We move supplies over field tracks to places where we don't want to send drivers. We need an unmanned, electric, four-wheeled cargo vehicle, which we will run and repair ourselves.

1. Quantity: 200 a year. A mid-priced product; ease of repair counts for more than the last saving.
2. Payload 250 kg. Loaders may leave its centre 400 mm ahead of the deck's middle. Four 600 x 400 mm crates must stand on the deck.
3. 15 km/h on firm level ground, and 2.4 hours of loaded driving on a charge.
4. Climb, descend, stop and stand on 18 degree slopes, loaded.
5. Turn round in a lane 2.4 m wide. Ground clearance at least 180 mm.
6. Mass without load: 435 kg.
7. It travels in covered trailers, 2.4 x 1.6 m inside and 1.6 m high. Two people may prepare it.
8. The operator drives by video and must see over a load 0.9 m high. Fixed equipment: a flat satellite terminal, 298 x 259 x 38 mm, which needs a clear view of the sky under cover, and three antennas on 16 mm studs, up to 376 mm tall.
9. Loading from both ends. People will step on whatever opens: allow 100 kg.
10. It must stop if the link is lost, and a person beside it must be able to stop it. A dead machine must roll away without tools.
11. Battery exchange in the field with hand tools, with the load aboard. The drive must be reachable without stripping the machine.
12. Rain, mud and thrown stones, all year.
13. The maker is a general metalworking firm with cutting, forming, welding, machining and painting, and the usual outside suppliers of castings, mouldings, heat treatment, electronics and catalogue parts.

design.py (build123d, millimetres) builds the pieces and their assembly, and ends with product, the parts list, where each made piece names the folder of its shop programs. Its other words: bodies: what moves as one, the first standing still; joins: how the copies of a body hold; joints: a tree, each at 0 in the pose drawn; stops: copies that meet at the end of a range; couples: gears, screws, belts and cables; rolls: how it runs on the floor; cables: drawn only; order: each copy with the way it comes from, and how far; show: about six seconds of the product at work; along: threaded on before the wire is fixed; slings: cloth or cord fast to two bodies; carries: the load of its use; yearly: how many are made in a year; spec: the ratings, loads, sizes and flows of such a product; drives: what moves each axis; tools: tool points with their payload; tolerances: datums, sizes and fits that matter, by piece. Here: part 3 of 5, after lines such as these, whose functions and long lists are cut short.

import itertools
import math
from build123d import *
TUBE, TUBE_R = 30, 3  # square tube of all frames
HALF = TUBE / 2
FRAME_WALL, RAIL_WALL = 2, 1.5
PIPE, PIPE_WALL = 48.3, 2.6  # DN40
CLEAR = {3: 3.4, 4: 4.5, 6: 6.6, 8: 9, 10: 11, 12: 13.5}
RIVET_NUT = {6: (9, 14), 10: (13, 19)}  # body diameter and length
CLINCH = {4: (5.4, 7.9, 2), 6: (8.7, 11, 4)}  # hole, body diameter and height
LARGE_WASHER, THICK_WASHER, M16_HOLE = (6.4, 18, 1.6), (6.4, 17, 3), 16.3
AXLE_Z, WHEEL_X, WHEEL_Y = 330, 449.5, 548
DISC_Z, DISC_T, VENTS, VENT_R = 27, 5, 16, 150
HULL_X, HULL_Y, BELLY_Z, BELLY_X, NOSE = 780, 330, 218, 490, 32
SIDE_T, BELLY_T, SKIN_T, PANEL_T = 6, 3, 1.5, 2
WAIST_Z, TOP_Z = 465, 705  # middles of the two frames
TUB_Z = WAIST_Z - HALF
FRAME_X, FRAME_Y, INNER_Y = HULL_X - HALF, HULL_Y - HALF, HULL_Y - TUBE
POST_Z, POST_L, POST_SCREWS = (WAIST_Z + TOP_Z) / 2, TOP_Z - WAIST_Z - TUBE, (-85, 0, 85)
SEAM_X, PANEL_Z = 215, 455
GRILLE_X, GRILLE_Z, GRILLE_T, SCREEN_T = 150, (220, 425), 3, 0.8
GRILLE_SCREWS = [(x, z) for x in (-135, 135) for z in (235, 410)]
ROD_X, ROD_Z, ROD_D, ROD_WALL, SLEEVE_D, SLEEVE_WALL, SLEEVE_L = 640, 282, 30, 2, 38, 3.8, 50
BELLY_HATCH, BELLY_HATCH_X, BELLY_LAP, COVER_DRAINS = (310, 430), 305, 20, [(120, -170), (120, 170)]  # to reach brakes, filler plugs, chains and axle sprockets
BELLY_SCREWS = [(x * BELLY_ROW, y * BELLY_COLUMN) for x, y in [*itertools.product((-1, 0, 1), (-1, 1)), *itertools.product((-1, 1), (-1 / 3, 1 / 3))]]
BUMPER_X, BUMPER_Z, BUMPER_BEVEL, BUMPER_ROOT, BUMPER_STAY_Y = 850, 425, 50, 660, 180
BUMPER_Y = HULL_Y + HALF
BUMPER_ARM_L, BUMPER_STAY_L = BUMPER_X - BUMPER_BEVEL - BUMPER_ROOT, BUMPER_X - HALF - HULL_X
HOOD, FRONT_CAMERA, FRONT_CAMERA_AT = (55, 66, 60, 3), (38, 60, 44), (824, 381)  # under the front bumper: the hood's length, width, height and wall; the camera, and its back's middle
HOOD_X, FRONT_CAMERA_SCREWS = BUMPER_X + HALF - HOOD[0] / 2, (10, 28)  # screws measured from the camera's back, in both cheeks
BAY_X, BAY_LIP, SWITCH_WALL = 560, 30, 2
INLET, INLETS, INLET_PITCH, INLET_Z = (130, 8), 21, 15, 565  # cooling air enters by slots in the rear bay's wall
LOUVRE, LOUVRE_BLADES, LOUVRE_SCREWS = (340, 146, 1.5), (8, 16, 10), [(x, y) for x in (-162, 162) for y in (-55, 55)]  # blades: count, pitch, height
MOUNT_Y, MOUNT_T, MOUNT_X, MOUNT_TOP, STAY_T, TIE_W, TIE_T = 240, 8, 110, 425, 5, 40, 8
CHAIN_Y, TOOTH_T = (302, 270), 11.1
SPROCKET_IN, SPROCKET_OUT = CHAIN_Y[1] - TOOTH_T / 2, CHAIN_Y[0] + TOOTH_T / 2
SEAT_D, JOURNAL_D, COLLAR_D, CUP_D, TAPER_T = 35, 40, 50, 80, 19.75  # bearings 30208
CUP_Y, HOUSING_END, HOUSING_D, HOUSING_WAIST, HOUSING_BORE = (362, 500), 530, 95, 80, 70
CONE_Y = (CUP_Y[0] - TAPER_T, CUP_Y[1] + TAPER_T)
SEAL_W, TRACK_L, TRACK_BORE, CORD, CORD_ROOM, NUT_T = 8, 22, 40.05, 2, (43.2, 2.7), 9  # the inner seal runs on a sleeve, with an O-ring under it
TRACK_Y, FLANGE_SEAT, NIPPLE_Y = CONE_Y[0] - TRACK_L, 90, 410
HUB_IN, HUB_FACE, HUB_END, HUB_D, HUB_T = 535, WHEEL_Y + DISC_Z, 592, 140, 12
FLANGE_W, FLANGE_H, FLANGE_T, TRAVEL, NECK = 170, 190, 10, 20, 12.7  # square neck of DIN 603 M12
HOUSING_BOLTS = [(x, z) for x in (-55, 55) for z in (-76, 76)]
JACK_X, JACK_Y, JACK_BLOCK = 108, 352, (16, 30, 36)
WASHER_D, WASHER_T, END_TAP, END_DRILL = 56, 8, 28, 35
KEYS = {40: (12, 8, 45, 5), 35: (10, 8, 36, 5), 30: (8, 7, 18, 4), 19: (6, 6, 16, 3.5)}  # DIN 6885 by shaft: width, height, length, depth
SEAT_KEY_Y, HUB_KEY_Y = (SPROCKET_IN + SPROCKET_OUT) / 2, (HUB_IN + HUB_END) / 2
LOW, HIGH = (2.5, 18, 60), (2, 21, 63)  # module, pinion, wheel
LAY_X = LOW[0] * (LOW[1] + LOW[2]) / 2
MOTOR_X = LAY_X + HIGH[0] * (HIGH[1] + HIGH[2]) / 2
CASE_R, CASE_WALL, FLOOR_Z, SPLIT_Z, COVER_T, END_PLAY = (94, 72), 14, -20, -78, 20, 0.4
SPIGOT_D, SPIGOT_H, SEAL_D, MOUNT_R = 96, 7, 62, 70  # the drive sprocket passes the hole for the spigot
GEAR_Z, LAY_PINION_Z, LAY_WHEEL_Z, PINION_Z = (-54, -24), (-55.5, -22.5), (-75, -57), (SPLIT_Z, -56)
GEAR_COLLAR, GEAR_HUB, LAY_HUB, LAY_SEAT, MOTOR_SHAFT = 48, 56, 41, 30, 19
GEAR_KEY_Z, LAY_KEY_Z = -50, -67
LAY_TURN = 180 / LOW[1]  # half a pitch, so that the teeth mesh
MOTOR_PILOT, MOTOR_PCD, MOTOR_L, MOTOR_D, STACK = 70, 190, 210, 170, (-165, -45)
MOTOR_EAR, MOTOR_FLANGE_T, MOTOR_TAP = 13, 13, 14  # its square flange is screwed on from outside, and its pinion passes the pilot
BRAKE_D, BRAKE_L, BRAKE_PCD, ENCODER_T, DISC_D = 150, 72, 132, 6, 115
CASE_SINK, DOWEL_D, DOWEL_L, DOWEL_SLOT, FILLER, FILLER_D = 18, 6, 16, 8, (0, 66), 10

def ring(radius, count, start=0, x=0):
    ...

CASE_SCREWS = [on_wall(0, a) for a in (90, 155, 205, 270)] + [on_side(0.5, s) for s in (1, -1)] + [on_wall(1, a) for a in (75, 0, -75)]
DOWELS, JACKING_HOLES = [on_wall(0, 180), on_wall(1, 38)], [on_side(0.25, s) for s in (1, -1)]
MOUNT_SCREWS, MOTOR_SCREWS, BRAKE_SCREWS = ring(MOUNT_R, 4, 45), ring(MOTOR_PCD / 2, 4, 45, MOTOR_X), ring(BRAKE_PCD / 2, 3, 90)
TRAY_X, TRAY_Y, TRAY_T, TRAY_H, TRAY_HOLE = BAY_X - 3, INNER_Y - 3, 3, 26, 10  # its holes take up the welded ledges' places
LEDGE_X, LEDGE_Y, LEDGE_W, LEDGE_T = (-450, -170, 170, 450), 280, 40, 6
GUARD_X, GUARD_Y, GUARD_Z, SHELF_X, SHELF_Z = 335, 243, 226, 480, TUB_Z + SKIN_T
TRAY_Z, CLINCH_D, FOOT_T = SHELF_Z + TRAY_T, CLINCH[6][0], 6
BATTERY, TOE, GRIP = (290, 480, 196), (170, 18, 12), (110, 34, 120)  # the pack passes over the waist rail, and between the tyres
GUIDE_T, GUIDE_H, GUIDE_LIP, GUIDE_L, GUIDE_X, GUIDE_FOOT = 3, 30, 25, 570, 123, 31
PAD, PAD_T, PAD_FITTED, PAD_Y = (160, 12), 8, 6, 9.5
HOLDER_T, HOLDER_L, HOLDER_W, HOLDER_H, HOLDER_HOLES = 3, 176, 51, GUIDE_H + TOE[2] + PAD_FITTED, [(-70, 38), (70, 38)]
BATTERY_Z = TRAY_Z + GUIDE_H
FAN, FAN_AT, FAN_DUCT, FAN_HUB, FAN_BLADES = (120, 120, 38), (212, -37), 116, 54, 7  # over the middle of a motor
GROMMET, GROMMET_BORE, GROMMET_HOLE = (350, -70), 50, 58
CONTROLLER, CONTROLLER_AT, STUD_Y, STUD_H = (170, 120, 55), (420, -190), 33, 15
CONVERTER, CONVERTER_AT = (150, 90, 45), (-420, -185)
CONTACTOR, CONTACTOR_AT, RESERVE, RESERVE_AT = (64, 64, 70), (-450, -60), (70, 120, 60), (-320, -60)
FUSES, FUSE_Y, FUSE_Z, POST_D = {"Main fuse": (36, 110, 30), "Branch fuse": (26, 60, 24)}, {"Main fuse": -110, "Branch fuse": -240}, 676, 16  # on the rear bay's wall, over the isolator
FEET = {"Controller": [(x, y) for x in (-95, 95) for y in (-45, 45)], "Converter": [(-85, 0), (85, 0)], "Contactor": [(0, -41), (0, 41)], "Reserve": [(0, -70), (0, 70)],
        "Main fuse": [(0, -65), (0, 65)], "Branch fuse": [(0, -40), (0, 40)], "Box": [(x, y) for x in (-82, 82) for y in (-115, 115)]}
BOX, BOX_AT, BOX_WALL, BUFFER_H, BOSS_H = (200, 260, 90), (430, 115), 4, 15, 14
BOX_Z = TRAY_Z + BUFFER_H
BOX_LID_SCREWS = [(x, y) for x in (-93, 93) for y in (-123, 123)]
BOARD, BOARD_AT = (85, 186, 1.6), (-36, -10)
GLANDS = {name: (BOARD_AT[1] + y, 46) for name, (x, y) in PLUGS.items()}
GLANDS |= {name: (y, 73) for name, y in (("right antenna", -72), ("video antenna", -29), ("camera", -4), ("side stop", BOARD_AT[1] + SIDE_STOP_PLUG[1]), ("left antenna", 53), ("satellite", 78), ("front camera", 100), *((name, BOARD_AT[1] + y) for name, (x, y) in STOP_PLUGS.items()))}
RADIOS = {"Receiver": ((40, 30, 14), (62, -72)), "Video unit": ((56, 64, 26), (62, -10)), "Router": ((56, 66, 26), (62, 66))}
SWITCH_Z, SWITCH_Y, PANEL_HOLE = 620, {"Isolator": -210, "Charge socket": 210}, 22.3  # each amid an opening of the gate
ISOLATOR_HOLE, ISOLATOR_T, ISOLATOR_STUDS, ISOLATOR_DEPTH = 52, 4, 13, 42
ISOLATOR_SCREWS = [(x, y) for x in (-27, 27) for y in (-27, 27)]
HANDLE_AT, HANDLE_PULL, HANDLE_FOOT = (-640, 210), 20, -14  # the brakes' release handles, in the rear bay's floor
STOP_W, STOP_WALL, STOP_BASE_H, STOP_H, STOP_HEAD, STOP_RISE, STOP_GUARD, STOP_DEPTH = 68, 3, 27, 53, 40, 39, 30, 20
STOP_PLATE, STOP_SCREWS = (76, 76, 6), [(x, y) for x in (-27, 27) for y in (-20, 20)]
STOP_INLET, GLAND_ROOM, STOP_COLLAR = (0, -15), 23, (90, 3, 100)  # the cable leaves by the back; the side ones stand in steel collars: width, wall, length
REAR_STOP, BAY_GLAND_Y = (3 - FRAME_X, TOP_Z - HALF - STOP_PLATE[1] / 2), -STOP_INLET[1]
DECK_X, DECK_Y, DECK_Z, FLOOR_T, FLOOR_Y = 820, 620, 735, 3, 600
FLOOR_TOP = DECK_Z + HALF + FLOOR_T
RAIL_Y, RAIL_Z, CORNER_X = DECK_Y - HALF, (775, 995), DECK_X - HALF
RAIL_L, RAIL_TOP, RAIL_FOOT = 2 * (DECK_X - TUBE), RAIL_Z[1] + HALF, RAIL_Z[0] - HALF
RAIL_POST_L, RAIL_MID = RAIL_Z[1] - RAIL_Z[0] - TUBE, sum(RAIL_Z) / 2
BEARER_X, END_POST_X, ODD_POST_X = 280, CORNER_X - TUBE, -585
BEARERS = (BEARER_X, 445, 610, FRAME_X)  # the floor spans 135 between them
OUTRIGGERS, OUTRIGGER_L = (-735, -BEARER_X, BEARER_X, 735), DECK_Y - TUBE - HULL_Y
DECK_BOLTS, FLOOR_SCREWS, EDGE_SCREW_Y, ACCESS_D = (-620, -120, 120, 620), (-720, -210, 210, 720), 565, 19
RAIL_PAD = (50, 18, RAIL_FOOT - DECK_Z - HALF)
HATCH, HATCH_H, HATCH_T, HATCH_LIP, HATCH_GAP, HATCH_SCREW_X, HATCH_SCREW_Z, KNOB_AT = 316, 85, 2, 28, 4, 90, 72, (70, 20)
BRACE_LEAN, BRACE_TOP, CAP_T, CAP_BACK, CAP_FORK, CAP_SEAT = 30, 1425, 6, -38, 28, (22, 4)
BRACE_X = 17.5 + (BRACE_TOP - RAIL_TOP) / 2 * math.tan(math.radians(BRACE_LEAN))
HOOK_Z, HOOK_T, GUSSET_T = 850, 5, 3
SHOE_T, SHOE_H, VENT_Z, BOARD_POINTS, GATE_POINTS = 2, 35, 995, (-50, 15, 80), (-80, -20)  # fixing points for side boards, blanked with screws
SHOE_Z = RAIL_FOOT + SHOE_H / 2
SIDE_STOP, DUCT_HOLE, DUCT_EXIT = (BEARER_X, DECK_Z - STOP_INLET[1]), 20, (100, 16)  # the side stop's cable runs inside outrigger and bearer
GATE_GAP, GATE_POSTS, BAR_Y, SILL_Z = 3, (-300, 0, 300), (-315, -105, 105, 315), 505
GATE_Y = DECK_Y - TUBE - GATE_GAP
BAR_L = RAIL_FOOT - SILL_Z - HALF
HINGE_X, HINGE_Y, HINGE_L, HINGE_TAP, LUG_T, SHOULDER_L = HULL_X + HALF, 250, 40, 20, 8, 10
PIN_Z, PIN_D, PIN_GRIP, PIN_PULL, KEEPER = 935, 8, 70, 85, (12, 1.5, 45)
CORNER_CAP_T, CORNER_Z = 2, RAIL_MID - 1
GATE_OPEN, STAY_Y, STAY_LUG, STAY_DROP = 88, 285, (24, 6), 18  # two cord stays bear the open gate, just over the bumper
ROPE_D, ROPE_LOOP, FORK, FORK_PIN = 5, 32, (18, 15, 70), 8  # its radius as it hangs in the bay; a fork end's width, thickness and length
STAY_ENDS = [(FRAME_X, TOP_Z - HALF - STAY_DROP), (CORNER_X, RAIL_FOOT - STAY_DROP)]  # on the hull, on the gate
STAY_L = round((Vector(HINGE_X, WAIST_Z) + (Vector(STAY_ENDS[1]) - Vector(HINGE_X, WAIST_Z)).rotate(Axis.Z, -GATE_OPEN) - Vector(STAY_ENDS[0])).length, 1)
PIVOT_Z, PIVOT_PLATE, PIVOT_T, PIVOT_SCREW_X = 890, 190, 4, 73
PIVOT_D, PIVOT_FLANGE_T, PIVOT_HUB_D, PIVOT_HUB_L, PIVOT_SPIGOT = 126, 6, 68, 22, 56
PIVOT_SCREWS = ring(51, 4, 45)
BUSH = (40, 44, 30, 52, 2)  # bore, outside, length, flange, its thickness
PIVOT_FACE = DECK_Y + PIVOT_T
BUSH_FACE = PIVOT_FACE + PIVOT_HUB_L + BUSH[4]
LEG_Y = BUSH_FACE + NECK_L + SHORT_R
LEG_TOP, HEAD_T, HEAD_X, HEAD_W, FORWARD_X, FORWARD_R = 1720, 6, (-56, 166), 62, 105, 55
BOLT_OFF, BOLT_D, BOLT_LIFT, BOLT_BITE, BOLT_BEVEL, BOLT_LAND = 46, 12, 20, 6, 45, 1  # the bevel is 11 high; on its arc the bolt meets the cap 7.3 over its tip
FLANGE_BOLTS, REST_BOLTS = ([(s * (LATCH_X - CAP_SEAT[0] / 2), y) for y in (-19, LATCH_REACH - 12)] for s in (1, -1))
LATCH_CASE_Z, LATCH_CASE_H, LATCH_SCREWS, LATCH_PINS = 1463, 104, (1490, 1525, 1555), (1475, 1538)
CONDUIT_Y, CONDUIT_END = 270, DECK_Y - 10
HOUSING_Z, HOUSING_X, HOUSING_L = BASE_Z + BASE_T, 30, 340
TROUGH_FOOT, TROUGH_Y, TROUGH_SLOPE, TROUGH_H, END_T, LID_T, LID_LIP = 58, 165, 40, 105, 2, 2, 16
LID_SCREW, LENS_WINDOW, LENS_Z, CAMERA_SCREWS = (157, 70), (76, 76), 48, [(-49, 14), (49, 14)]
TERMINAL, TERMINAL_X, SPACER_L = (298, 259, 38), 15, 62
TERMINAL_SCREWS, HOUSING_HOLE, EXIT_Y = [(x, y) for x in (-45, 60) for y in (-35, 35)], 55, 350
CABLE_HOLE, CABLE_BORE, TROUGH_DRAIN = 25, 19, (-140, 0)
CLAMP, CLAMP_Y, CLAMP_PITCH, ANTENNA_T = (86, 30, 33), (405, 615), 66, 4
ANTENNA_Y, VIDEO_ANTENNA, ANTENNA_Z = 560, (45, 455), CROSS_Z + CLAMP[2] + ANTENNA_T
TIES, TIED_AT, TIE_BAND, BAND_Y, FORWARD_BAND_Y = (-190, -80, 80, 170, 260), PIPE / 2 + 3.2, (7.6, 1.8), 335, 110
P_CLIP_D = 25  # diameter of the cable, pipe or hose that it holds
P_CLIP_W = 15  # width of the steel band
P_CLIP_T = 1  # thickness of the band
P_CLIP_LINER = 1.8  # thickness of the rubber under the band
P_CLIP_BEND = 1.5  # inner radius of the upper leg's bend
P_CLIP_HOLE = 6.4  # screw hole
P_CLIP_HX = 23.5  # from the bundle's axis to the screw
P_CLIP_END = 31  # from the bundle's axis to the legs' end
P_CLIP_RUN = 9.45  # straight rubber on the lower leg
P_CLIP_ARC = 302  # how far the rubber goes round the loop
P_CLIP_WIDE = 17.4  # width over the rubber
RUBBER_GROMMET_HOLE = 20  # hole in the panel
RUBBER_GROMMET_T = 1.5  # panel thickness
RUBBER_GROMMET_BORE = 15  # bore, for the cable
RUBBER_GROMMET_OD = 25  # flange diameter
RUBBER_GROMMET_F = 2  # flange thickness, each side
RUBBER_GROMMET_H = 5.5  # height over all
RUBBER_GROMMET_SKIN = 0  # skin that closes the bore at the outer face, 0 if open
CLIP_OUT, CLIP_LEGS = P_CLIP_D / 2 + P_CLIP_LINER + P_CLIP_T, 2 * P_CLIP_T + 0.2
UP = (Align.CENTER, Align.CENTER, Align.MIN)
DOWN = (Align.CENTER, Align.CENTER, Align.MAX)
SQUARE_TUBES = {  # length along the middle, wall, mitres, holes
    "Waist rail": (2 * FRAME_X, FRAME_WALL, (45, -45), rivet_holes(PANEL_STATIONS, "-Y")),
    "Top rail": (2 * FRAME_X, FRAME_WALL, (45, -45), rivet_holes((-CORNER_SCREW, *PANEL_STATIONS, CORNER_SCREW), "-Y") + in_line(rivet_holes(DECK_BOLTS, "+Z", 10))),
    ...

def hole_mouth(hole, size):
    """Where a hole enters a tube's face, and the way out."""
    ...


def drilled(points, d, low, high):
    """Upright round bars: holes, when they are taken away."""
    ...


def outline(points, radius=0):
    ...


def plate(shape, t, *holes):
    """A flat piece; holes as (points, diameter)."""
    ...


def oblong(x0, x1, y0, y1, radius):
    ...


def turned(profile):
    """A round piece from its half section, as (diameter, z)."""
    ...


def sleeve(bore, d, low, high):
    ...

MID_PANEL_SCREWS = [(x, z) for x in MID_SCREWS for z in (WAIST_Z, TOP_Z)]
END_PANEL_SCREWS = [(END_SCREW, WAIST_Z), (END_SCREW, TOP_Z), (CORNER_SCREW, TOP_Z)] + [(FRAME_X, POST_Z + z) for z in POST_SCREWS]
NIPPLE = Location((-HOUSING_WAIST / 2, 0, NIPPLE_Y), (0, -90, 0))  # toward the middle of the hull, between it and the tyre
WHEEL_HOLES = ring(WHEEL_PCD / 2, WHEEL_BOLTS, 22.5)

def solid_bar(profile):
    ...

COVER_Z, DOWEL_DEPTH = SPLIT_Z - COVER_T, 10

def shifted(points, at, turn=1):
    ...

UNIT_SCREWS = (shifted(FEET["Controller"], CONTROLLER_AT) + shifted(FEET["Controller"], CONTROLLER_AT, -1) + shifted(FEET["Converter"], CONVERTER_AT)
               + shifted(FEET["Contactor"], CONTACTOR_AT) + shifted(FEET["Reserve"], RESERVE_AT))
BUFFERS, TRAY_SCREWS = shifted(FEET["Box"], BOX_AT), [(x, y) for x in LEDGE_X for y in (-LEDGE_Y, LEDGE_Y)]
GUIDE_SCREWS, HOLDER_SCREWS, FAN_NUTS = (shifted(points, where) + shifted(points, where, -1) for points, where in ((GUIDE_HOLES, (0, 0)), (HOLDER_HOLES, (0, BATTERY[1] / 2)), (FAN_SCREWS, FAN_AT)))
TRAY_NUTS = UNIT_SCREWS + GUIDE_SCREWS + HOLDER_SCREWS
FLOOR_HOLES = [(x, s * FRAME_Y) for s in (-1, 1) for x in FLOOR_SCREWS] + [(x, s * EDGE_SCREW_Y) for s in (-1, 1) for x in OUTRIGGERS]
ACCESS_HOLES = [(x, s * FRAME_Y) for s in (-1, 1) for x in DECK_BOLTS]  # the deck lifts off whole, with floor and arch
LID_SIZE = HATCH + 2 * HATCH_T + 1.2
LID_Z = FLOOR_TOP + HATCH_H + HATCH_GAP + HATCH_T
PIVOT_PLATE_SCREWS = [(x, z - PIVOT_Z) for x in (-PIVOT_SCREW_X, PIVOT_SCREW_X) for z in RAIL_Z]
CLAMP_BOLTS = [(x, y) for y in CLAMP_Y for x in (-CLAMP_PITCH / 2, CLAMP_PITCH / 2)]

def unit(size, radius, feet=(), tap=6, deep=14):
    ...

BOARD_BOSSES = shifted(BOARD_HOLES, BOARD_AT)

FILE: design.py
def make_buffer():
    return turned([(6, 0), (20, 0), (20, BUFFER_H), (6, BUFFER_H), (6, BUFFER_H + 9), (0, BUFFER_H + 9), (0, 11), (6, 11)])


def grommet(hole, way, t, lip):
    out = hole + 2 * lip + 2
    return turned([(way, -lip), (out, -lip), (out, 0), (hole, 0), (hole, t), (out, t), (out, t + lip), (way, t + lip)])


def make_tube_grommet():
    """As it lies in the wall of a pipe along Y, looking up."""
    outside, inside = PIPE / 2, PIPE / 2 - PIPE_WALL
    with BuildPart() as piece:
        with BuildSketch(Plane.XZ):
            Circle(outside + 2)
            Circle(inside - 2, mode=Mode.SUBTRACT)
        extrude(amount=CABLE_HOLE, both=True)
        add(sleeve(CABLE_BORE, CABLE_HOLE + 6, 0, PIPE), mode=Mode.INTERSECT)
        with BuildPart(mode=Mode.SUBTRACT):
            with BuildSketch(Plane.XZ):
                Circle(outside)
                Circle(inside, mode=Mode.SUBTRACT)
            extrude(amount=CABLE_HOLE, both=True)
            Cylinder(CABLE_HOLE / 2, 2 * PIPE, mode=Mode.SUBTRACT)
    return piece.part


def make_floor_plug():
    return solid_bar([(ACCESS_D - 1, -FLOOR_T - 3), (ACCESS_D + 2.5, -FLOOR_T), (ACCESS_D, -FLOOR_T), (ACCESS_D, 0), (ACCESS_D + 6, 0), (ACCESS_D + 5, 1.5)])


def make_p_clip_band():
    r, b = P_CLIP_D / 2 + P_CLIP_LINER + P_CLIP_T / 2, P_CLIP_BEND + P_CLIP_T / 2  # to the middle of the band: the loop, the upper leg's bend
    zl, zu = r + P_CLIP_T / 2, 1.5 * P_CLIP_T + 0.2
    fall = math.asin((zl - zu - b) / (r + b))
    xb = (r + b) * math.cos(fall)
    deg = math.degrees(fall)
    with BuildPart() as band:
        with BuildLine(Plane.XZ) as path:
            Line((P_CLIP_END, P_CLIP_T / 2), (0, P_CLIP_T / 2))
            CenterArc((0, zl), r, -90, -270 - deg)
            CenterArc((xb, zu + b), b, 180 - deg, 90 + deg)
            Line((xb, zu), (P_CLIP_END, zu))
        with BuildSketch(Plane(origin=(P_CLIP_END, 0, P_CLIP_T / 2), x_dir=(0, 1, 0), z_dir=(-1, 0, 0))):
            Rectangle(P_CLIP_W, P_CLIP_T)
        sweep(path=path.line)
        with Locations((P_CLIP_HX, 0)):
            Cylinder(P_CLIP_HOLE / 2, 10, mode=Mode.SUBTRACT)
        fillet(band.edges().filter_by(Axis.Z).group_by(Axis.X)[-1], 0.4 * P_CLIP_W)  # the legs' rounded ends
    return band.part

def make_p_clip_liner():
    r = P_CLIP_D / 2 + P_CLIP_LINER  # the band's inside
    zl = r + P_CLIP_T
    with BuildPart() as liner:
        with BuildSketch(Plane.YZ) as channel:  # a channel that grips the band's edges
            with Locations((0, (P_CLIP_T + P_CLIP_LINER - 0.8) / 2)):
                Rectangle(P_CLIP_WIDE, P_CLIP_T + P_CLIP_LINER + 0.8)
            with Locations((0, P_CLIP_T / 2)):
                Rectangle(P_CLIP_W + 0.1, P_CLIP_T + 0.1, mode=Mode.SUBTRACT)
            with Locations((0, -0.5)):
                Rectangle(P_CLIP_W - 4, 1.2, mode=Mode.SUBTRACT)
        extrude(amount=P_CLIP_RUN)
        revolve(channel.sketch, axis=Axis((0, 0, zl), (0, 1, 0)), revolution_arc=P_CLIP_ARC)
        split(bisect_by=Plane.XY)  # the screw presses the lips flat on the face below
    return liner.part


def make_rubber_grommet_grommet():
    with BuildPart() as grommet:
        with Locations((0, 0, RUBBER_GROMMET_F / 2), (0, 0, -RUBBER_GROMMET_T - RUBBER_GROMMET_F / 2)):
            Cylinder(RUBBER_GROMMET_OD / 2, RUBBER_GROMMET_F)
        fillet(grommet.edges(), 0.4 * RUBBER_GROMMET_F)
        with Locations((0, 0, -RUBBER_GROMMET_T / 2)):
            Cylinder(RUBBER_GROMMET_HOLE / 2, RUBBER_GROMMET_T)  # the groove that the panel sits in
        with Locations((0, 0, RUBBER_GROMMET_F - RUBBER_GROMMET_SKIN)):
            Cylinder(RUBBER_GROMMET_BORE / 2, RUBBER_GROMMET_H - RUBBER_GROMMET_SKIN, align=(Align.CENTER, Align.CENTER, Align.MAX), mode=Mode.SUBTRACT)
        rims = grommet.edges().filter_by(GeomType.CIRCLE).filter_by(lambda e: abs(e.radius - RUBBER_GROMMET_BORE / 2) < 0.01).sort_by(Axis.Z)
        fillet(rims[:1] if RUBBER_GROMMET_SKIN else rims, 0.2 * RUBBER_GROMMET_F)
    return grommet.part


def panel_device(head, depth):
    """For a 22 mm hole: head along +Z, thread and contacts behind the panel."""
    return solid_bar([(20, -depth), (20, -14), (22, -14), (22, 0), *head] if depth > 14 else [(22, -depth), (22, 0), *head])


STOP_ENTRY = Location((*STOP_INLET, 0), (180, 0, 0))


def make_stop_base():
    with BuildPart() as base:
        add(unit((STOP_W, STOP_W, STOP_BASE_H), 5))
        with Locations((0, 0, STOP_WALL)):
            Box(STOP_W - 2 * STOP_WALL, STOP_W - 2 * STOP_WALL, STOP_BASE_H, align=UP, mode=Mode.SUBTRACT)
        with Locations(STOP_ENTRY):
            Box(24, 24, 8, align=DOWN)
            Cylinder(8, 8, align=DOWN, mode=Mode.SUBTRACT)
        add(drilled(STOP_SCREWS, CLEAR[4], 0, STOP_WALL), mode=Mode.SUBTRACT)
    return base.part


def make_stop_lid():
    # Its four captive screws and the contact blocks are left off
    with BuildPart() as lid:
        add(Pos(0, 0, STOP_BASE_H) * unit((STOP_W, STOP_W, STOP_H - STOP_BASE_H), 5))
        with Locations((0, 0, STOP_H - STOP_WALL)):
            Box(STOP_W - 2 * STOP_WALL, STOP_W - 2 * STOP_WALL, STOP_H, align=DOWN, mode=Mode.SUBTRACT)
        add(sleeve(STOP_HEAD + 18, STOP_HEAD + 24, STOP_H, STOP_H + STOP_GUARD))
        with Locations((0, 0, STOP_H + 5)):  # gaps in the guard for the fingers that turn the head
            Box(STOP_W, 0.8 * STOP_HEAD, STOP_GUARD, align=UP, mode=Mode.SUBTRACT)
        add(drilled([(0, 0)], PANEL_HOLE, 0, STOP_H), mode=Mode.SUBTRACT)
    return lid.part


def make_stop_button():
    return panel_device([(30, 0), (30, 12), (20, 12), (20, 24), (STOP_HEAD, 24), (STOP_HEAD, STOP_RISE - 5), (28, STOP_RISE)], STOP_DEPTH)


def make_isolator():
    flange = plate(RectangleRounded(68, 68, 6), ISOLATOR_T, (ISOLATOR_SCREWS, CLEAR[4]))
    with BuildPart() as switch:
        add(flange)
        add(solid_bar([(ISOLATOR_HOLE - 2, -22), (ISOLATOR_HOLE - 2, 0), (60, 0), (56, 20), (24, 24)]))
        add(drilled([(-ISOLATOR_STUDS, 0), (ISOLATOR_STUDS, 0)], 10, -ISOLATOR_DEPTH, 0))
        with Locations((0, 0, 20)):
            Box(12, 56, 20, align=UP)
    return switch.part


def make_charge_socket():
    return panel_device([(38, 0), (38, 5), (32, 5), (32, 22), (28, 24)], 35)


def make_breather():
    return panel_device([(30, 0), (30, 6), (46, 6), (44, 13), (30, 19), (8, 21), (6, 55)], 12)


def make_hatch_knob():
    return turned([(6, 0), (16, 0), (12, 8), (14, 44), (10, 48), (0, 48), (0, 14), (6, 14)])


def make_camera():
    """Face along +Z from the inside of the housing's front; Y up from the trough's floor."""
    with BuildPart() as camera:
        with Locations((0, LENS_Z, 0)):
            Box(LENS_WINDOW[0] + 6, LENS_WINDOW[1] + 6, 28, align=DOWN)
        with Locations((0, CAMERA_SCREWS[0][1], 0)):
            Box(110, 10, 10, align=DOWN)
        with BuildSketch():
            with Locations((0, LENS_Z)):
                RectangleRounded(LENS_WINDOW[0] - 1, LENS_WINDOW[1] - 1, 4)
        extrude(amount=1)
        for z, d in ((LENS_Z + 13, 34), (LENS_Z - 20, 24)):
            add(Pos(0, z, 0) * turned([(0, 0), (d, 0), (d, 4), (d - 6, 4), (d - 10, 1.5), (d - 16, 1.5), (0, 3.5)]))
        add(drilled(CAMERA_SCREWS, 4, -10, 0), mode=Mode.SUBTRACT)
    return camera.part


def make_front_camera():
    """X forward from the middle of its back."""
    length, width, height = FRONT_CAMERA
    with BuildPart() as camera:
        Box(length, width, height, align=(Align.MIN, Align.CENTER, Align.CENTER))
        with Locations(Location((length, 0, 0), (0, 90, 0))):
            Cylinder(14, 2, align=UP)
        with Locations(*[Location((x, s * width / 2, 0), (90, 0, 0)) for s in (-1, 1) for x in FRONT_CAMERA_SCREWS]):
            Cylinder(2, 18, mode=Mode.SUBTRACT)
    return camera.part


TERMINAL_TAPS = shifted(TERMINAL_SCREWS, (-TERMINAL_X, 0))


def make_satellite_terminal():
    return unit(TERMINAL, 12, TERMINAL_TAPS)


def make_antenna():
    return solid_bar([(16, -14), (16, 0), (46, 0), (46, 8), (32, 14), (32, 44), (27, 46), (26, 322), (31, 323), (31, 352), (26, 358), (12, 360)])


def make_antenna_base():
    return solid_bar([(16, -14), (16, 0), (26, 0), (26, 14), (19, 18), (19, 34), (27, 36), (27, 78), (23, 80), (23, 112)])


def make_antenna_rod():
    return solid_bar([(23, 112), (23, 335), (25, 336), (25, 372), (20, 376)])


# ---- Bought: fittings and fasteners

def elbow(radius):
    """Starts along +Z at the origin and turns toward +X."""
    with BuildPart() as bend:
        with BuildSketch():
            Circle(PIPE / 2)
            Circle(PIPE / 2 - PIPE_WALL, mode=Mode.SUBTRACT)
        revolve(axis=Axis((radius, 0, 0), (0, 1, 0)), revolution_arc=90)
    return bend.part


def make_grille_screen():
    return plate(oblong(2 - GRILLE_X, GRILLE_X - 2, GRILLE_Z[0] + 2, GRILLE_Z[1] - 2, 4), SCREEN_T, (GRILLE_SCREWS, 7))


def make_inlet_louvre():
    # Its blades open downward, over a mesh; drawn shut
    count, pitch, height = LOUVRE_BLADES
    rim = plate(RectangleRounded(*LOUVRE[:2], 5), LOUVRE[2], (LOUVRE_SCREWS, CLEAR[4]))
    with BuildPart() as louvre:
        add(rim)
        with BuildSketch(Plane.YZ):
            with Locations((0, LOUVRE[2])), GridLocations(pitch, 0, count, 1):
                Polygon((1 - pitch / 2, 0), (pitch / 2 - 1, 0), (1 - pitch / 2, height), align=None)
        extrude(amount=(INLETS - 1) * INLET_PITCH / 2 + INLET[1] / 2, both=True)
    return louvre.part


def make_bush():
    d, outside, length, flange, t = BUSH
    return turned([(d, -length), (outside, -length), (outside, -t), (flange, -t), (flange, 0), (d, 0)])


def make_latch_case():
    """About the bolt's axis; its back lies toward -Y, on the leg."""
    back = PIPE / 2 - BOLT_OFF
    with BuildPart() as case:
        with Locations((0, back + 6.5, 0)):
            Box(HEAD_W, 13, LATCH_CASE_H, align=UP)
        Cylinder(10.5, LATCH_CASE_H, align=UP)
        Cylinder(BOLT_D / 2 + 0.1, LATCH_CASE_H, align=UP, mode=Mode.SUBTRACT)
        with BuildSketch(Plane.YZ):
            with Locations(*[(0, z - LATCH_CASE_Z + BOLT_LIFT / 2) for z in LATCH_PINS]):
                Rectangle(6.4, BOLT_LIFT + 6)
        extrude(amount=11, both=True, mode=Mode.SUBTRACT)
        with Locations(*[Location((0, back, z - LATCH_CASE_Z), (-90, 0, 0)) for z in LATCH_SCREWS]):
            Cylinder(3, 14, align=UP, mode=Mode.SUBTRACT)
    return case.part


def make_latch_bolt():
    tip = BRACE_TOP + CAP_T - BOLT_BITE - LATCH_CASE_Z
    with BuildPart() as bolt:
        add(drilled([(0, 0)], BOLT_D, tip, LATCH_CASE_H - 8))
        split(bisect_by=Plane((BOLT_LAND - BOLT_D / 2, 0, tip)).rotated((0, -BOLT_BEVEL, 0)))  # rides up the cap's edge as the arch is raised
        with Locations(*[Location((0, 0, z - LATCH_CASE_Z), (0, 90, 0)) for z in LATCH_PINS]):
            Cylinder(3, 84)
    return bolt.part


def make_gate_stay():
    """As it hangs in the bay behind the shut gate: X along the hull, Y up."""
    hull, gate = (Vector(end) for end in STAY_ENDS)
    centre = gate - Vector(ROPE_LOOP, STAY_L / 2)
    for _ in range(8):  # the loop rises until it fits the rope's length
        rise = hull - centre
        turn = math.atan2(rise.Y, rise.X) + math.acos(ROPE_LOOP / rise.length)
        leave = centre + Vector(math.cos(turn), math.sin(turn)) * ROPE_LOOP
        centre += Vector(0, (gate.Y - centre.Y + ROPE_LOOP * (2 * math.pi - turn) + (hull - leave).length - STAY_L) / 2)
    enter, (width, thick, length) = centre + Vector(ROPE_LOOP, 0), FORK
    with BuildPart() as fork:  # about its pin, with the rope along +X
        with BuildSketch():
            Circle(width / 2)
            Rectangle(22, width, align=(Align.MIN, Align.CENTER))
        extrude(amount=thick / 2, both=True)
        Box(30, width, STAY_LUG[1] + 1, mode=Mode.SUBTRACT)
        Cylinder(FORK_PIN / 2, thick + 6)
        with BuildSketch(Plane.YZ.offset(22)):
            Circle(ROPE_D - 0.5)
        extrude(amount=length - 22)
    ways = [(enter - gate).normalized(), (leave - hull).normalized()]
    with BuildPart() as stay:
        with BuildLine() as rope:
            Line(gate + ways[0] * length, enter)
            ThreePointArc(enter, centre - Vector(0, ROPE_LOOP), leave)
            Line(leave, hull + ways[1] * length)
        with BuildSketch(Plane(gate + ways[0] * length, z_dir=ways[0])):
            Circle(ROPE_D / 2)
        sweep(path=rope.line)
        with Locations(*[Plane(pin, x_dir=way, z_dir=(0, 0, 1)) for pin, way in zip((gate, hull), ways)]):
            add(fork.part)
    return stay.part


def make_gate_pin():
    with BuildPart() as pin:
        add(solid_bar([(PIN_D - 2.4, -PIN_GRIP - 8.5), (PIN_D, -PIN_GRIP - 7.3), (PIN_D, 0), (12, 0), (12, 2.5), (7, 2.5), (7, 9)]))
        with Locations((0, -10, 6)):
            Torus(11.6, 0.9)
    return pin.part


def make_pipe_clamp():
    """One half, from the parting outward along +Z."""
    with BuildPart() as half:
        with Locations((0, 0, 0.5)):
            Box(*CLAMP[:2], CLAMP[2] - 0.5, align=UP)
        Cylinder(PIPE / 2, CLAMP[1], rotation=(90, 0, 0), mode=Mode.SUBTRACT)
        add(drilled([(-CLAMP_PITCH / 2, 0), (CLAMP_PITCH / 2, 0)], 7, 0, CLAMP[2]), mode=Mode.SUBTRACT)
    return half.part


def make_cable_tie():
    def loop(grow):
        big, small = PIPE / 2 + grow, 3.2 + grow
        angle = math.degrees(math.acos((big - small) / TIED_AT))
        a, b = ring(big, 1, angle)[0], ring(small, 1, angle, TIED_AT)[0]
        return Circle(big) + Pos(TIED_AT, 0) * Circle(small) + outline([a, (a[0], -a[1]), (b[0], -b[1]), b])
    return plate(loop(TIE_BAND[1]) - loop(0), TIE_BAND[0])


def make_tube_plug():
    inside = TUBE - 2 * FRAME_WALL + 0.06
    with BuildPart() as plug:
        with BuildSketch():
            RectangleRounded(TUBE, TUBE, TUBE_R)
        extrude(amount=3)
        with BuildSketch():
            RectangleRounded(inside, inside, TUBE_R - FRAME_WALL)
            Rectangle(inside - 4, inside - 4, mode=Mode.SUBTRACT)
        extrude(amount=-13)
    return plug.part


def rivet_nut(size):
    d, length = RIVET_NUT[size]
    return turned([(d + 1, 0), (d, -0.5), (d, -length), (size, -length), (size, -0.4 * length), (size + 1, -0.4 * length), (size + 1, 0)])


def clinch_nut(size):
    hole, d, height = CLINCH[size]
    return turned([(size, -0.9), (hole, -0.9), (hole, 0), (d, 0), (d, height), (size, height)])


def hexagon(flats, low, high):
    with BuildPart() as prism:
        with BuildSketch(Plane.XY.offset(low)):
            RegularPolygon(flats / 2, 6, major_radius=False)
        extrude(amount=high - low)
    return prism.part


FLATS = {4: 7, 6: 10, 8: 13, 10: 16, 12: 18, 16: 20, 22: 28}


def shank(d, length):
    return [(0.8 * d, -length), (d, 0.1 * d - length), (d, 0)]


def hex_bolt(d, length):
    with BuildPart() as bolt:
        add(solid_bar(shank(d, length)))
        add(hexagon(FLATS[d], 0, {6: 4, 8: 5.3, 10: 6.4, 12: 7.5}[d]))
    return bolt.part


def make_carriage_bolt():
    with BuildPart() as bolt:
        add(solid_bar(shank(12, 35) + [(30.6, 0), (30.6, 1), (24, 4.3), (14, 6.4), (5, 6.9)]))
        with BuildSketch():
            RectangleRounded(NECK, NECK, 1.2)
        extrude(amount=-8.7)
    return bolt.part


def cap_screw(d, length):
    head, socket = {3: (5.5, 2.5), 4: (7, 3), 6: (10, 5), 8: (13, 6), 10: (16, 8)}[d]
    with BuildPart() as screw:
        add(solid_bar(shank(d, length) + [(head, 0), (head, d)]))
        add(hexagon(socket, d / 2, d), mode=Mode.SUBTRACT)
    return screw.part


def button_screw(d, length):
    head, high, socket = {4: (7.6, 2.2, 2.5), 6: (10.5, 3.3, 4)}[d]
    with BuildPart() as screw:
        add(solid_bar(shank(d, length) + [(head, 0), (head, 0.2 * high), (0.8 * head, 0.7 * high), (0.5 * head, high)]))
        add(hexagon(socket, 0.35 * high, high), mode=Mode.SUBTRACT)
    return screw.part


def make_hinge_screw():
    with BuildPart() as screw:
        add(solid_bar([(8, -16), (10, -15), (10, 0), (12, 0), (12, SHOULDER_L), (18, SHOULDER_L), (18, SHOULDER_L + 9)]))
        add(hexagon(6, SHOULDER_L + 4, SHOULDER_L + 9), mode=Mode.SUBTRACT)
    return screw.part


def nut(d, height, collar=0):
    with BuildPart() as piece:
        add(hexagon(FLATS[d], 0, height))
        if collar:
            Cylinder(0.46 * FLATS[d], collar, align=UP)
        Cylinder(d / 2, 60, mode=Mode.SUBTRACT)
    return piece.part


def nylon_nut(d):
    return nut(d, *{4: (3.2, 5), 6: (5.2, 7), 8: (6.8, 9.2), 12: (10.8, 14.4)}[d])


# ---- Where every copy stands. Most pieces come again after half a turn about Z: right or front first.

X, Y, Z = Vector(1, 0, 0), Vector(0, 1, 0), Vector(0, 0, 1)
FLIP, ACROSS, STANDING, HALF_TURN = Rot(180, 0, 0), Rot(0, 0, 90), Rot(0, -90, 0), Rot(0, 0, 180)


def spot(origin, z, x=None):
    return Location(Plane(origin, x_dir=x, z_dir=z))


def upright(origin, x, t):
    """A plate of thickness t on edge, with its X along x and its Y up."""
    return spot(origin, x.cross(Z), x) * Pos(0, 0, -t / 2)


def both(places):
    return [*places, *(HALF_TURN * p for p in places)]


def on(frames, places):
    return [f * p for f in frames for p in places]


def at(points, z, turn=Location()):
    return [Pos(x, y, z) * turn for x, y in points]


def in_holes(name, size):
    holes = [h for h in SQUARE_TUBES[name][3] if h["d"] == RIVET_NUT[size][0]]
    return on(PLACES[name], [spot(*hole_mouth(h, TUBE)) for h in holes])


def keyed(d, z):
    return spot((d / 2 - KEYS[d][3], 0, z), X, Z)


def at_legs(points, z, turn=Location()):
    """Points about each leg: X forward, Y inboard."""
    return at([(x, s * (LEG_Y - y)) for s in (-1, 1) for x, y in points], z, turn)


def leg_plates(z, t):
    """The left one is turned over, so that both look forward."""
    return [Pos(0, -LEG_Y, z), Pos(0, LEG_Y, z + t) * FLIP]


FLANK = both([Rot(90, 0, 0)])  # X along the hull, Y up, Z outboard
SIDE = on(FLANK, [Pos(0, AXLE_Z, 0)])
AXLES = on(SIDE, [Pos(WHEEL_X, 0, 0), Pos(-WHEEL_X, 0, 0) * HALF_TURN])
WHEELS = ("front right", "rear right", "rear left", "front left")
REDUCER = on(SIDE, [Pos(0, 0, MOUNT_Y)])
LAYSHAFT = on(REDUCER, [Pos(LAY_X, 0, 0) * Rot(0, 0, LAY_TURN)])
MOTOR = on(REDUCER, [Pos(MOTOR_X, 0, COVER_Z)])
ROTOR = on(MOTOR, [Rot(0, 0, -LAY_TURN * HIGH[2] / HIGH[1])])
BRAKE = on(MOTOR, [Pos(0, 0, -MOTOR_L) * FLIP * ACROSS])
TAPERS = on(AXLES, [Pos(0, 0, CUP_Y[0]) * FLIP, Pos(0, 0, CUP_Y[1])])
SHAFT_ENDS = on(AXLES, [Pos(0, 0, HUB_END)]) + on(SIDE, [Pos(0, 0, SPROCKET_OUT)])
PIVOT = on(FLANK, [Pos(0, PIVOT_Z, 0)])
LEGS, HEADS = both([Pos(0, -LEG_Y, 0)]), [Pos(0, -LEG_Y, 0), Pos(0, LEG_Y, 0)]
HINGES = both([spot((HINGE_X, s * (HINGE_Y + HINGE_L / 2), WAIST_Z), s * Y) for s in (-1, 1)])
BOX_FRAME, HATCH_WALLS = Pos(*BOX_AT, BOX_Z), both([spot((0, -HATCH / 2, FLOOR_TOP + HATCH_H / 2), Y, X)])
HATCH_SCREWS = [(x, HATCH_H / 2 - HATCH_SCREW_Z) for x in (-HATCH_SCREW_X, HATCH_SCREW_X)]
FRONT, BACK = (spot((HOUSING_X + s * (HOUSING_L / 2 - END_T), 0, HOUSING_Z), s * X, s * Y) for s in (1, -1))
SWITCHES = {name: spot((-BAY_X - SWITCH_WALL, y, SWITCH_Z), -X, Y) for name, y in SWITCH_Y.items()}
FUSE_FRAMES = {name: spot((-BAY_X - SWITCH_WALL, y, FUSE_Z), -X, Z) for name, y in FUSE_Y.items()}
LOOM_CLIPS = [spot((x, -INNER_Y, POST_Z), Y, Z) for x in (-SEAM_X, SEAM_X)]
HANDLES = at([(HANDLE_AT[0], s * HANDLE_AT[1]) for s in (1, -1)], WAIST_Z + HALF + SWITCH_WALL)  # each brake lies across the hull from its wheels
STATIONS = both([spot((REAR_STOP[0], 0, REAR_STOP[1]), -X, -Z), spot((SIDE_STOP[0], DECK_Y + STOP_PLATE[2], SIDE_STOP[1]), Y, -X)])  # rear, left, front, right
WALL_GLAND = spot((-BAY_X - SWITCH_WALL, BAY_GLAND_Y, REAR_STOP[1]), -X, Y)
FRONT_GLAND = spot((BAY_X + SKIN_T, -BAY_GLAND_Y, REAR_STOP[1]), X, -Y)
CAMERA_GLAND = spot((HULL_X - BELLY_T, 0, BUMPER_Z), -X, Y)  # inside the hull, so that the front camera's lead has room to bend outside
INLET_FRAME = spot((-BAY_X - SWITCH_WALL, 0, INLET_Z), -X, -Y)
BELLY_HATCHES, HOLDERS = both([Pos(BELLY_HATCH_X, 0, BELLY_Z)]), both([Pos(0, BATTERY[1] / 2, TRAY_Z)])
BEARER_PLACES = both(at([(x, 0) for x in BEARERS], DECK_Z, ACROSS))
STAYS = both([spot((0, s * STAY_Y, 0), -Y, X) for s in (-1, 1)])
ANTENNAS = at([(0, -ANTENNA_Y), (0, ANTENNA_Y), VIDEO_ANTENNA], ANTENNA_Z)
CLAMPS = [(x, s * y) for s in (-1, 1) for x, y in CLAMP_BOLTS]
LEAN = Vector(math.sin(math.radians(BRACE_LEAN)), 0, math.cos(math.radians(BRACE_LEAN)))
CORNERS = [(s * CORNER_X, -RAIL_Y) for s in (1, -1)]
SHOES = both([spot((s * (DECK_X + SHOE_T), -DECK_Y - SHOE_T, SHOE_Z), Y, -s * X) for s in (1, -1)])

PLACES = {
    "Belly pan": [Pos(0, 0, BELLY_Z)],
    "Belly nut": on(BELLY_HATCHES, at(BELLY_SCREWS, BELLY_T)),
    "Belly cover": on(BELLY_HATCHES, [Pos(0, 0, -BELLY_T)]),
    "Belly screw": on(BELLY_HATCHES, at(BELLY_SCREWS, -BELLY_T, FLIP)),
    "Side plate": on(FLANK, [Pos(0, 0, HULL_Y - SIDE_T)]),
    "Tie bar": [Pos(0, 0, BELLY_Z + BELLY_T)],
    "Drive mount": REDUCER,
    "Mount stay": both([Pos(0, 0, MOUNT_TOP)]),
    "Rod sleeve": both([Pos(ROD_X, s * (HULL_Y - SIDE_T - SLEEVE_L / 2), ROD_Z) * ACROSS for s in (-1, 1)]),
    "Nose rod": both([Pos(ROD_X, 0, ROD_Z) * ACROSS]),
    "Tray ledge": both(at([(x, LEDGE_Y) for x in LEDGE_X], TUB_Z - LEDGE_T)),
    "Jack block": on(AXLES, [Pos(-JACK_X, 0, HULL_Y)]),
    "Waist rail": both([Pos(0, -FRAME_Y, WAIST_Z)]),
    "Top rail": both([Pos(0, -FRAME_Y, TOP_Z)]),
    "End rail": [p for z in (WAIST_Z, TOP_Z) for p in both([Pos(FRAME_X, 0, z) * ACROSS])],
    "Hull post": both(at([(SEAM_X, -FRAME_Y), (-SEAM_X, -FRAME_Y)], POST_Z, STANDING)),
    "Hull end post": both(at([(FRAME_X, -FRAME_Y), (-FRAME_X, -FRAME_Y)], POST_Z, STANDING)),
    "Front bay": [Pos(BAY_X, 0, WAIST_Z + HALF)],
    "Rear bay": [HALF_TURN * Pos(BAY_X, 0, WAIST_Z + HALF)],
    "Bumper arm": both([Pos(BUMPER_ROOT + BUMPER_ARM_L / 2, s * BUMPER_Y, BUMPER_Z) * turn for s, turn in ((-1, Location()), (1, FLIP))]),
    "Bumper corner": both([Pos(BUMPER_X - BUMPER_BEVEL / 2, s * (BUMPER_Y - BUMPER_BEVEL / 2), BUMPER_Z) * Rot(0, 0, 90 + 45 * s) for s in (-1, 1)]),
    "Bumper bar": both([Pos(BUMPER_X, 0, BUMPER_Z) * ACROSS]),
    "Bumper stay": both([Pos(HULL_X + BUMPER_STAY_L / 2, s * BUMPER_STAY_Y, BUMPER_Z) for s in (-1, 1)]),
    "Camera hood": [Pos(HOOD_X, 0, BUMPER_Z - HALF)],
    "Front camera": [Pos(FRONT_CAMERA_AT[0], 0, FRONT_CAMERA_AT[1])],
    "Front camera screw": [spot((FRONT_CAMERA_AT[0] + x, s * HOOD[1] / 2, FRONT_CAMERA_AT[1]), s * Y) for s in (-1, 1) for x in FRONT_CAMERA_SCREWS],
    "Hinge block": both([spot((HINGE_X, s * HINGE_Y, WAIST_Z), s * Y, X) for s in (-1, 1)]),
    "Middle panel": on(FLANK, [Pos(0, 0, HULL_Y)]),
    "End panel": on(FLANK, [Pos(0, 0, HULL_Y), Pos(0, 0, HULL_Y + PANEL_T) * Rot(0, 180, 0)]),
    "Panel screw": on(FLANK, at(MID_PANEL_SCREWS + [(s * x, z) for s in (1, -1) for x, z in END_PANEL_SCREWS], HULL_Y + PANEL_T)),
    "Grille screen": on(FLANK, [Pos(0, 0, HULL_Y)]),
    "Grille": on(FLANK, [Pos(0, 0, HULL_Y + SCREEN_T)]),
    "Grille screw": on(FLANK, at(GRILLE_SCREWS, HULL_Y + SCREEN_T + GRILLE_T)),

    "Axle housing": AXLES,
    "Axle flange": on(AXLES, [Pos(0, 0, HULL_Y)]),
    "Axle bearing cup": TAPERS,
    "Axle bearing cone": TAPERS,
    "Axle seal": on(AXLES, [Pos(0, 0, y) * FLIP for y in (HULL_Y + 1 + SEAL_W, HOUSING_END)]),  # the inner one's lip faces the tub: it keeps water out, and lets spare grease pass
    "Grease nipple": on(AXLES, [NIPPLE]),
    "Axle": AXLES,
    "Seal sleeve": AXLES,
    "Sleeve O-ring": on(AXLES, [Pos(0, 0, CONE_Y[0] - CORD_ROOM[1] / 2)]),
    "Axle lock nut": on(AXLES, [Pos(0, 0, TRACK_Y - NUT_T)]),
    "Hub key": on(AXLES, both([keyed(JOURNAL_D, HUB_KEY_Y)])),
    "Axle key": on(AXLES, [keyed(SEAT_D, SEAT_KEY_Y)]),
    "Sprocket key": on(SIDE, both([keyed(SEAT_D, SEAT_KEY_Y)])),
    "Wheel hub": AXLES,
    "End washer": SHAFT_ENDS,
    "End bolt": on(SHAFT_ENDS, [Pos(0, 0, WASHER_T)]),
    "Housing bolt": on(AXLES, at(HOUSING_BOLTS, HULL_Y - SIDE_T, FLIP)),
    "Housing washer": on(AXLES, at(HOUSING_BOLTS, HULL_Y + FLANGE_T)),
    "Housing nut": on(AXLES, at(HOUSING_BOLTS, HULL_Y + FLANGE_T + 2.5)),
    "Jack screw": on(AXLES, [spot((-HOUSING_D / 2 - 90, 0, JACK_Y), -X, Y)]),
    "Jack nut": on(AXLES, [spot((-JACK_X - JACK_BLOCK[0] / 2, 0, JACK_Y), -X, Y)]),
    "Axle sprocket": AXLES[::2],
    "Inner sprocket": AXLES[1::2],
    "Taper bush": AXLES,
    "Drive sprocket": on(SIDE, [Pos(0, 0, CHAIN_Y[1])]),
    "Chain": on(SIDE, [Pos(0, 0, CHAIN_Y[0]), Pos(0, 0, CHAIN_Y[1]) * HALF_TURN]),
    "Rim": on(AXLES, [Pos(0, 0, WHEEL_Y)]),
    "Tyre": [Pos((axle * Pos(0, 0, WHEEL_Y)).position) * Rot(90, 0, 0) for axle in AXLES],
    "Wheel bolt": on(AXLES, at(WHEEL_HOLES, HUB_FACE + DISC_T)),

    "Gear case": REDUCER,
    "Gear cover": REDUCER,
    "Output seal": on(REDUCER, [Pos(0, 0, SPIGOT_H) * FLIP]),
    **{f"Output bearing {part}": on(REDUCER, [Pos(0, 0, FLOOR_Z)]) for part in ("outer", "inner")},
    **{f"Tail bearing {part}": on(REDUCER, [Pos(0, 0, SPLIT_Z) * FLIP]) for part in ("outer", "inner")},
    **{f"Layshaft bearing {part}": on(LAYSHAFT, [Pos(0, 0, FLOOR_Z), Pos(0, 0, SPLIT_Z) * FLIP]) for part in ("outer", "inner")},
    "Output shaft": REDUCER,
    "Output gear": REDUCER,
    "Gear key": on(REDUCER, both([keyed(SEAT_D, GEAR_KEY_Z)])),
    "Layshaft": LAYSHAFT,
    "Layshaft gear": LAYSHAFT,
    "Layshaft key": on(LAYSHAFT, [keyed(LAY_SEAT, LAY_KEY_Z)]),
    "Dowel": on(REDUCER, at(DOWELS, SPLIT_Z - DOWEL_L / 2)),
    "Filler plug": on(REDUCER, at([FILLER], COVER_Z, FLIP)),
    "Case screw": on(REDUCER, at(CASE_SCREWS, -CASE_SINK)),
    "Mount bolt": on(REDUCER, at(MOUNT_SCREWS, MOUNT_T)),
    "Motor case": MOTOR,
    "Motor stator": MOTOR,
    "Motor winding": MOTOR,
    "Motor front bearing": on(MOTOR, [Pos(0, 0, -17)]),
    "Motor rear bearing": on(MOTOR, [Pos(0, 0, 2 - MOTOR_L)]),
    "Motor rotor": ROTOR,
    "Motor screw": on(REDUCER, at(MOTOR_SCREWS, COVER_Z - MOTOR_FLANGE_T, FLIP)),
    "Motor pinion": on(ROTOR, [Pos(0, 0, -COVER_Z)]),
    "Pinion washer": on(ROTOR, [Pos(0, 0, PINION_Z[1] - COVER_Z)]),
    "Pinion screw": on(ROTOR, [Pos(0, 0, PINION_Z[1] - COVER_Z + 3)]),
    "Brake body": BRAKE,
    "Brake lever": BRAKE,
    "Brake disc": on(ROTOR, [Pos(0, 0, -MOTOR_L) * FLIP]),
    "Encoder": on(BRAKE, [Pos(0, 0, BRAKE_L)]),

    "Brake screw": on(BRAKE, at(BRAKE_SCREWS, BRAKE_L + ENCODER_T)),
    **dict.fromkeys(("Release case", "Release handle"), HANDLES),
    "Release nut": on(HANDLES, [Pos(0, 0, -SWITCH_WALL) * FLIP]),

    "Chain guard": both([spot((0, -GUARD_Y, SHELF_Z), -Y, -X)]),
    "Tray": [Pos(0, 0, TRAY_Z - TRAY_T)],
    "Tray washer": at(TRAY_SCREWS, TRAY_Z),
    "Tray screw": at(TRAY_SCREWS, TRAY_Z + THICK_WASHER[2]),
    "Tray nut": at(TRAY_NUTS, TRAY_Z - TRAY_T, FLIP),
    "Unit screw": at(UNIT_SCREWS, TRAY_Z + FOOT_T),
    "Grommet": both(at([GROMMET], TRAY_Z - TRAY_T)),
    **dict.fromkeys(("Fan frame", "Fan rotor"), both(at([FAN_AT], TRAY_Z))),
    "Fan nut": at(FAN_NUTS, TRAY_Z - TRAY_T, FLIP),
    "Fan screw": at(FAN_NUTS, TRAY_Z + FAN[2]),
    "Battery guide": both([Pos(0, 0, TRAY_Z)]),
    "Guide screw": at(GUIDE_SCREWS, TRAY_Z + GUIDE_T),
    "Battery": [Pos(0, 0, BATTERY_Z)],
    "Battery holder": HOLDERS,
    "Battery pad": on(HOLDERS, [Pos(0, PAD_Y, HOLDER_H - PAD_T)]),
    "Holder screw": at(HOLDER_SCREWS, TRAY_Z + HOLDER_T),
    **dict.fromkeys(("Loom clip", "Clip liner"), on(LOOM_CLIPS, [Pos(-P_CLIP_HX, 0, 0)])),
    "Clip screw": on(LOOM_CLIPS, [Pos(0, 0, CLIP_LEGS)]),
    "Motor controller": both(at([CONTROLLER_AT], TRAY_Z)),
    "Converter": at([CONVERTER_AT], TRAY_Z),
    "Contactor": at([CONTACTOR_AT], TRAY_Z),
    "Reserve": at([RESERVE_AT], TRAY_Z),
    **{name: [place] for name, place in FUSE_FRAMES.items()},
    "Fuse screw": [place * foot for name, place in FUSE_FRAMES.items() for foot in at(FEET[name], FOOT_T)],
    "Fuse nut": [place * foot for name, place in FUSE_FRAMES.items() for foot in at(FEET[name], -SWITCH_WALL, FLIP)],
    "Buffer": at(BUFFERS, TRAY_Z),
    "Buffer screw": at(BUFFERS, TRAY_Z - TRAY_T, FLIP),
    "Electronics box": [BOX_FRAME],
    "Box lid": [BOX_FRAME * Pos(0, 0, BOX[2])],
    "Box screw": on([BOX_FRAME], at(BOX_LID_SCREWS, BOX[2] + BOX_WALL)),
    "Gland": on([BOX_FRAME], [spot((-BOX[0] / 2, y, z), -X, Z) for y, z in GLANDS.values()]),
    "Control board": [BOX_FRAME * Pos(*BOARD_AT, BOSS_H)],
    "Board screw": on([BOX_FRAME], at(BOARD_BOSSES, BOSS_H + BOARD[2])),
    **{name: [BOX_FRAME * Pos(*where, BOX_WALL)] for name, (size, where) in RADIOS.items()},
    **{name: [place] for name, place in SWITCHES.items()},
    "Panel nut": on([SWITCHES["Charge socket"]], [Pos(0, 0, -SWITCH_WALL) * FLIP]) + [Pos(0, 0, LID_Z - HATCH_T) * FLIP],
    "Isolator screw": on([SWITCHES["Isolator"]], at(ISOLATOR_SCREWS, ISOLATOR_T)),
    "Isolator nut": on([SWITCHES["Isolator"]], at(ISOLATOR_SCREWS, -SWITCH_WALL, FLIP)),
    "Inlet louvre": [INLET_FRAME],
    "Louvre screw": on([INLET_FRAME], at(LOUVRE_SCREWS, LOUVRE[2])),
    "Louvre nut": on([INLET_FRAME], at(LOUVRE_SCREWS, -SWITCH_WALL, FLIP)),
    "Stop plate": on(STATIONS, [Pos(0, 0, -STOP_PLATE[2])]),
    **dict.fromkeys(("Stop base", "Stop lid"), STATIONS),
    "Stop button": on(STATIONS, [Pos(0, 0, STOP_H)]),
    "Stop screw": on(STATIONS, at(STOP_SCREWS, STOP_WALL)),
    "Stop gland": on(STATIONS, [STOP_ENTRY]),
    "Stop collar": on(STATIONS[1::2], [Pos(0, 0, -STOP_PLATE[2])]),
    "Wall gland": [WALL_GLAND, FRONT_GLAND, CAMERA_GLAND],
    "Gland nut": [WALL_GLAND * Pos(0, 0, -SWITCH_WALL) * FLIP, FRONT_GLAND * Pos(0, 0, -SKIN_T) * FLIP, CAMERA_GLAND * Pos(0, 0, -BELLY_T) * FLIP],

    "Deck sill": both([Pos(0, -FRAME_Y, DECK_Z)]),
    "Deck bearer": [p for k, p in enumerate(BEARER_PLACES) if k % len(BEARERS)],
    "Cable bearer": BEARER_PLACES[::len(BEARERS)],
    "Bearer grommet": both([spot((BEARER_X - HALF + FRAME_WALL, DUCT_EXIT[0], DECK_Z), -X, Y)]),
    "Outrigger": both(at([(x, -HULL_Y - OUTRIGGER_L / 2) for x in OUTRIGGERS], DECK_Z, Rot(0, 0, -90))),
    "Stop edge": both([Pos(0, -RAIL_Y, DECK_Z)]),
    "Deck bolt": both(at([(x, -FRAME_Y) for x in DECK_BOLTS], DECK_Z - HALF + FRAME_WALL)),
    "Rail pad": both(at([(x, RAIL_PAD[1] / 2 - DECK_Y) for x in (0, *OUTRIGGERS)], DECK_Z + HALF)),
    "Side rail": [p for z in RAIL_Z for p in both([Pos(0, -RAIL_Y, z)])],
    "Rail post": at([(x, y) for y in (-RAIL_Y, RAIL_Y) for x in (ODD_POST_X, -BEARER_X, BEARER_X)], RAIL_MID, STANDING),
    "Rail end post": both(at([(s * END_POST_X, -RAIL_Y) for s in (1, -1)], RAIL_MID, STANDING)),
    "Corner post": both(at(CORNERS, CORNER_Z, STANDING)),
    "Corner shoe": SHOES,
    "Shoe screw": on(SHOES, [Pos(SHOE_T + HALF, 0, 0) * FLIP]),
    "Pin keeper": both(at([(x, -DECK_Y - KEEPER[0] / 2) for x, y in CORNERS], HOOK_Z, STANDING)),
    "Rail gusset": both([upright((s * (END_POST_X - HALF), -RAIL_Y, RAIL_Z[0] + HALF), -s * X, GUSSET_T) for s in (1, -1)]),
    "Rail hook": [upright((END_POST_X - HALF, -RAIL_Y, HOOK_Z + 15), -X, HOOK_T), upright((ODD_POST_X + HALF, RAIL_Y, HOOK_Z), X, HOOK_T)],
    "Latch tab": [upright((ODD_POST_X - HALF, -RAIL_Y, HOOK_Z + 10), -X, HOOK_T)],
    "Brace tube": both([spot((s * BRACE_X, -RAIL_Y, (BRACE_TOP + RAIL_TOP) / 2), -s * Y, Vector(-s * LEAN.X, 0, LEAN.Z)) for s in (1, -1)]),
    "Brace cap": leg_plates(BRACE_TOP, CAP_T),
    "Cap seat": leg_plates(BRACE_TOP + CAP_T, CAP_SEAT[1]),
    "Cap nut": at_legs(FLANGE_BOLTS, BRACE_TOP, FLIP),
    "Tube plug": (both([spot((BUMPER_ROOT, s * BUMPER_Y, BUMPER_Z), -X, Y) for s in (-1, 1)]) + both([spot((HULL_X, s * y, DECK_Z), X, Y) for s in (-1, 1) for y in (FRAME_Y, RAIL_Y)])),
    "Deck floor": [Pos(0, 0, DECK_Z + HALF)],
    "Floor washer": at(FLOOR_HOLES, FLOOR_TOP),
    "Floor screw": at(FLOOR_HOLES, FLOOR_TOP + THICK_WASHER[2]),
    "Floor plug": at(ACCESS_HOLES, FLOOR_TOP),
    "Conduit gasket": both([Pos(0, -CONDUIT_Y, FLOOR_TOP)]),
    "Hatch wall": HATCH_WALLS,
    "Hatch nut": on(HATCH_WALLS, at(HATCH_SCREWS, HATCH_T)),
    "Hatch screw": on(HATCH_WALLS, at(HATCH_SCREWS, (HATCH - LID_SIZE) / 2, FLIP)),
    "Hatch lid": [Pos(0, 0, LID_Z) * FLIP],
    "Hatch gasket": [Pos(0, 0, LID_Z - HATCH_T) * FLIP],
    "Breather": [Pos(0, 0, LID_Z)],
    "Hatch knob": at([KNOB_AT], LID_Z),
    "Knob screw": at([KNOB_AT], LID_Z - HATCH_T, FLIP),

    "Gate rail": both([Pos(CORNER_X, 0, z) * ACROSS for z in RAIL_Z]),
    "Gate post": both(at([(CORNER_X, y) for y in GATE_POSTS], RAIL_MID, STANDING)),
    "Gate end post": both([Pos(CORNER_X, s * (GATE_Y - HALF), RAIL_MID) * turn * STANDING for s, turn in ((-1, Location()), (1, HALF_TURN))]),
    "Gate bar": both(at([(CORNER_X, y) for y in BAR_Y], RAIL_FOOT - BAR_L / 2, STANDING)),
    "Gate sill": both([Pos(CORNER_X, 0, SILL_Z) * ACROSS]),
    "Sill plug": both([spot((CORNER_X, s * HULL_Y, SILL_Z), s * Y, X) for s in (-1, 1)]),
    "Gate gusset": both([upright((CORNER_X - 10, s * (GATE_Y - TUBE), RAIL_Z[0] + HALF), -s * Y, GUSSET_T) for s in (-1, 1)]),
    "Gate hook": both([upright((CORNER_X, y + HALF, HOOK_Z), Y, HOOK_T) for y in GATE_POSTS[:2]]),
    "Corner cap": both([spot((DECK_X + CORNER_CAP_T, s * (DECK_Y - TUBE - GATE_GAP / 2), RAIL_TOP + CORNER_CAP_T), -Z, X) for s in (-1, 1)]),
    "Hinge lug": both([upright((HINGE_X, s * (HINGE_Y + HINGE_L / 2 + SHOULDER_L / 2), WAIST_Z), X, LUG_T) for s in (-1, 1)]),
    "Hinge screw": HINGES,
    **{name: on(STAYS, [Pos(*end, -STAY_LUG[1] / 2)]) for name, end in zip(("Stay lug", "Gate lug"), STAY_ENDS)},
    "Gate stay": STAYS,
    "Gate pin": both([spot((CORNER_X, s * DECK_Y, PIN_Z), s * Y, -s * X) for s in (-1, 1)]),

    "Pivot plate": on(PIVOT, [Pos(0, 0, DECK_Y)]),
    "Plate screw": on(PIVOT, at(PIVOT_PLATE_SCREWS, PIVOT_FACE)),
    "Pivot flange": on(PIVOT, [Pos(0, 0, PIVOT_FACE)]),
    "Pivot screw": on(PIVOT, at(PIVOT_SCREWS, PIVOT_FACE + PIVOT_FLANGE_T)),
    "Pivot bush": on(PIVOT, [Pos(0, 0, BUSH_FACE)]),
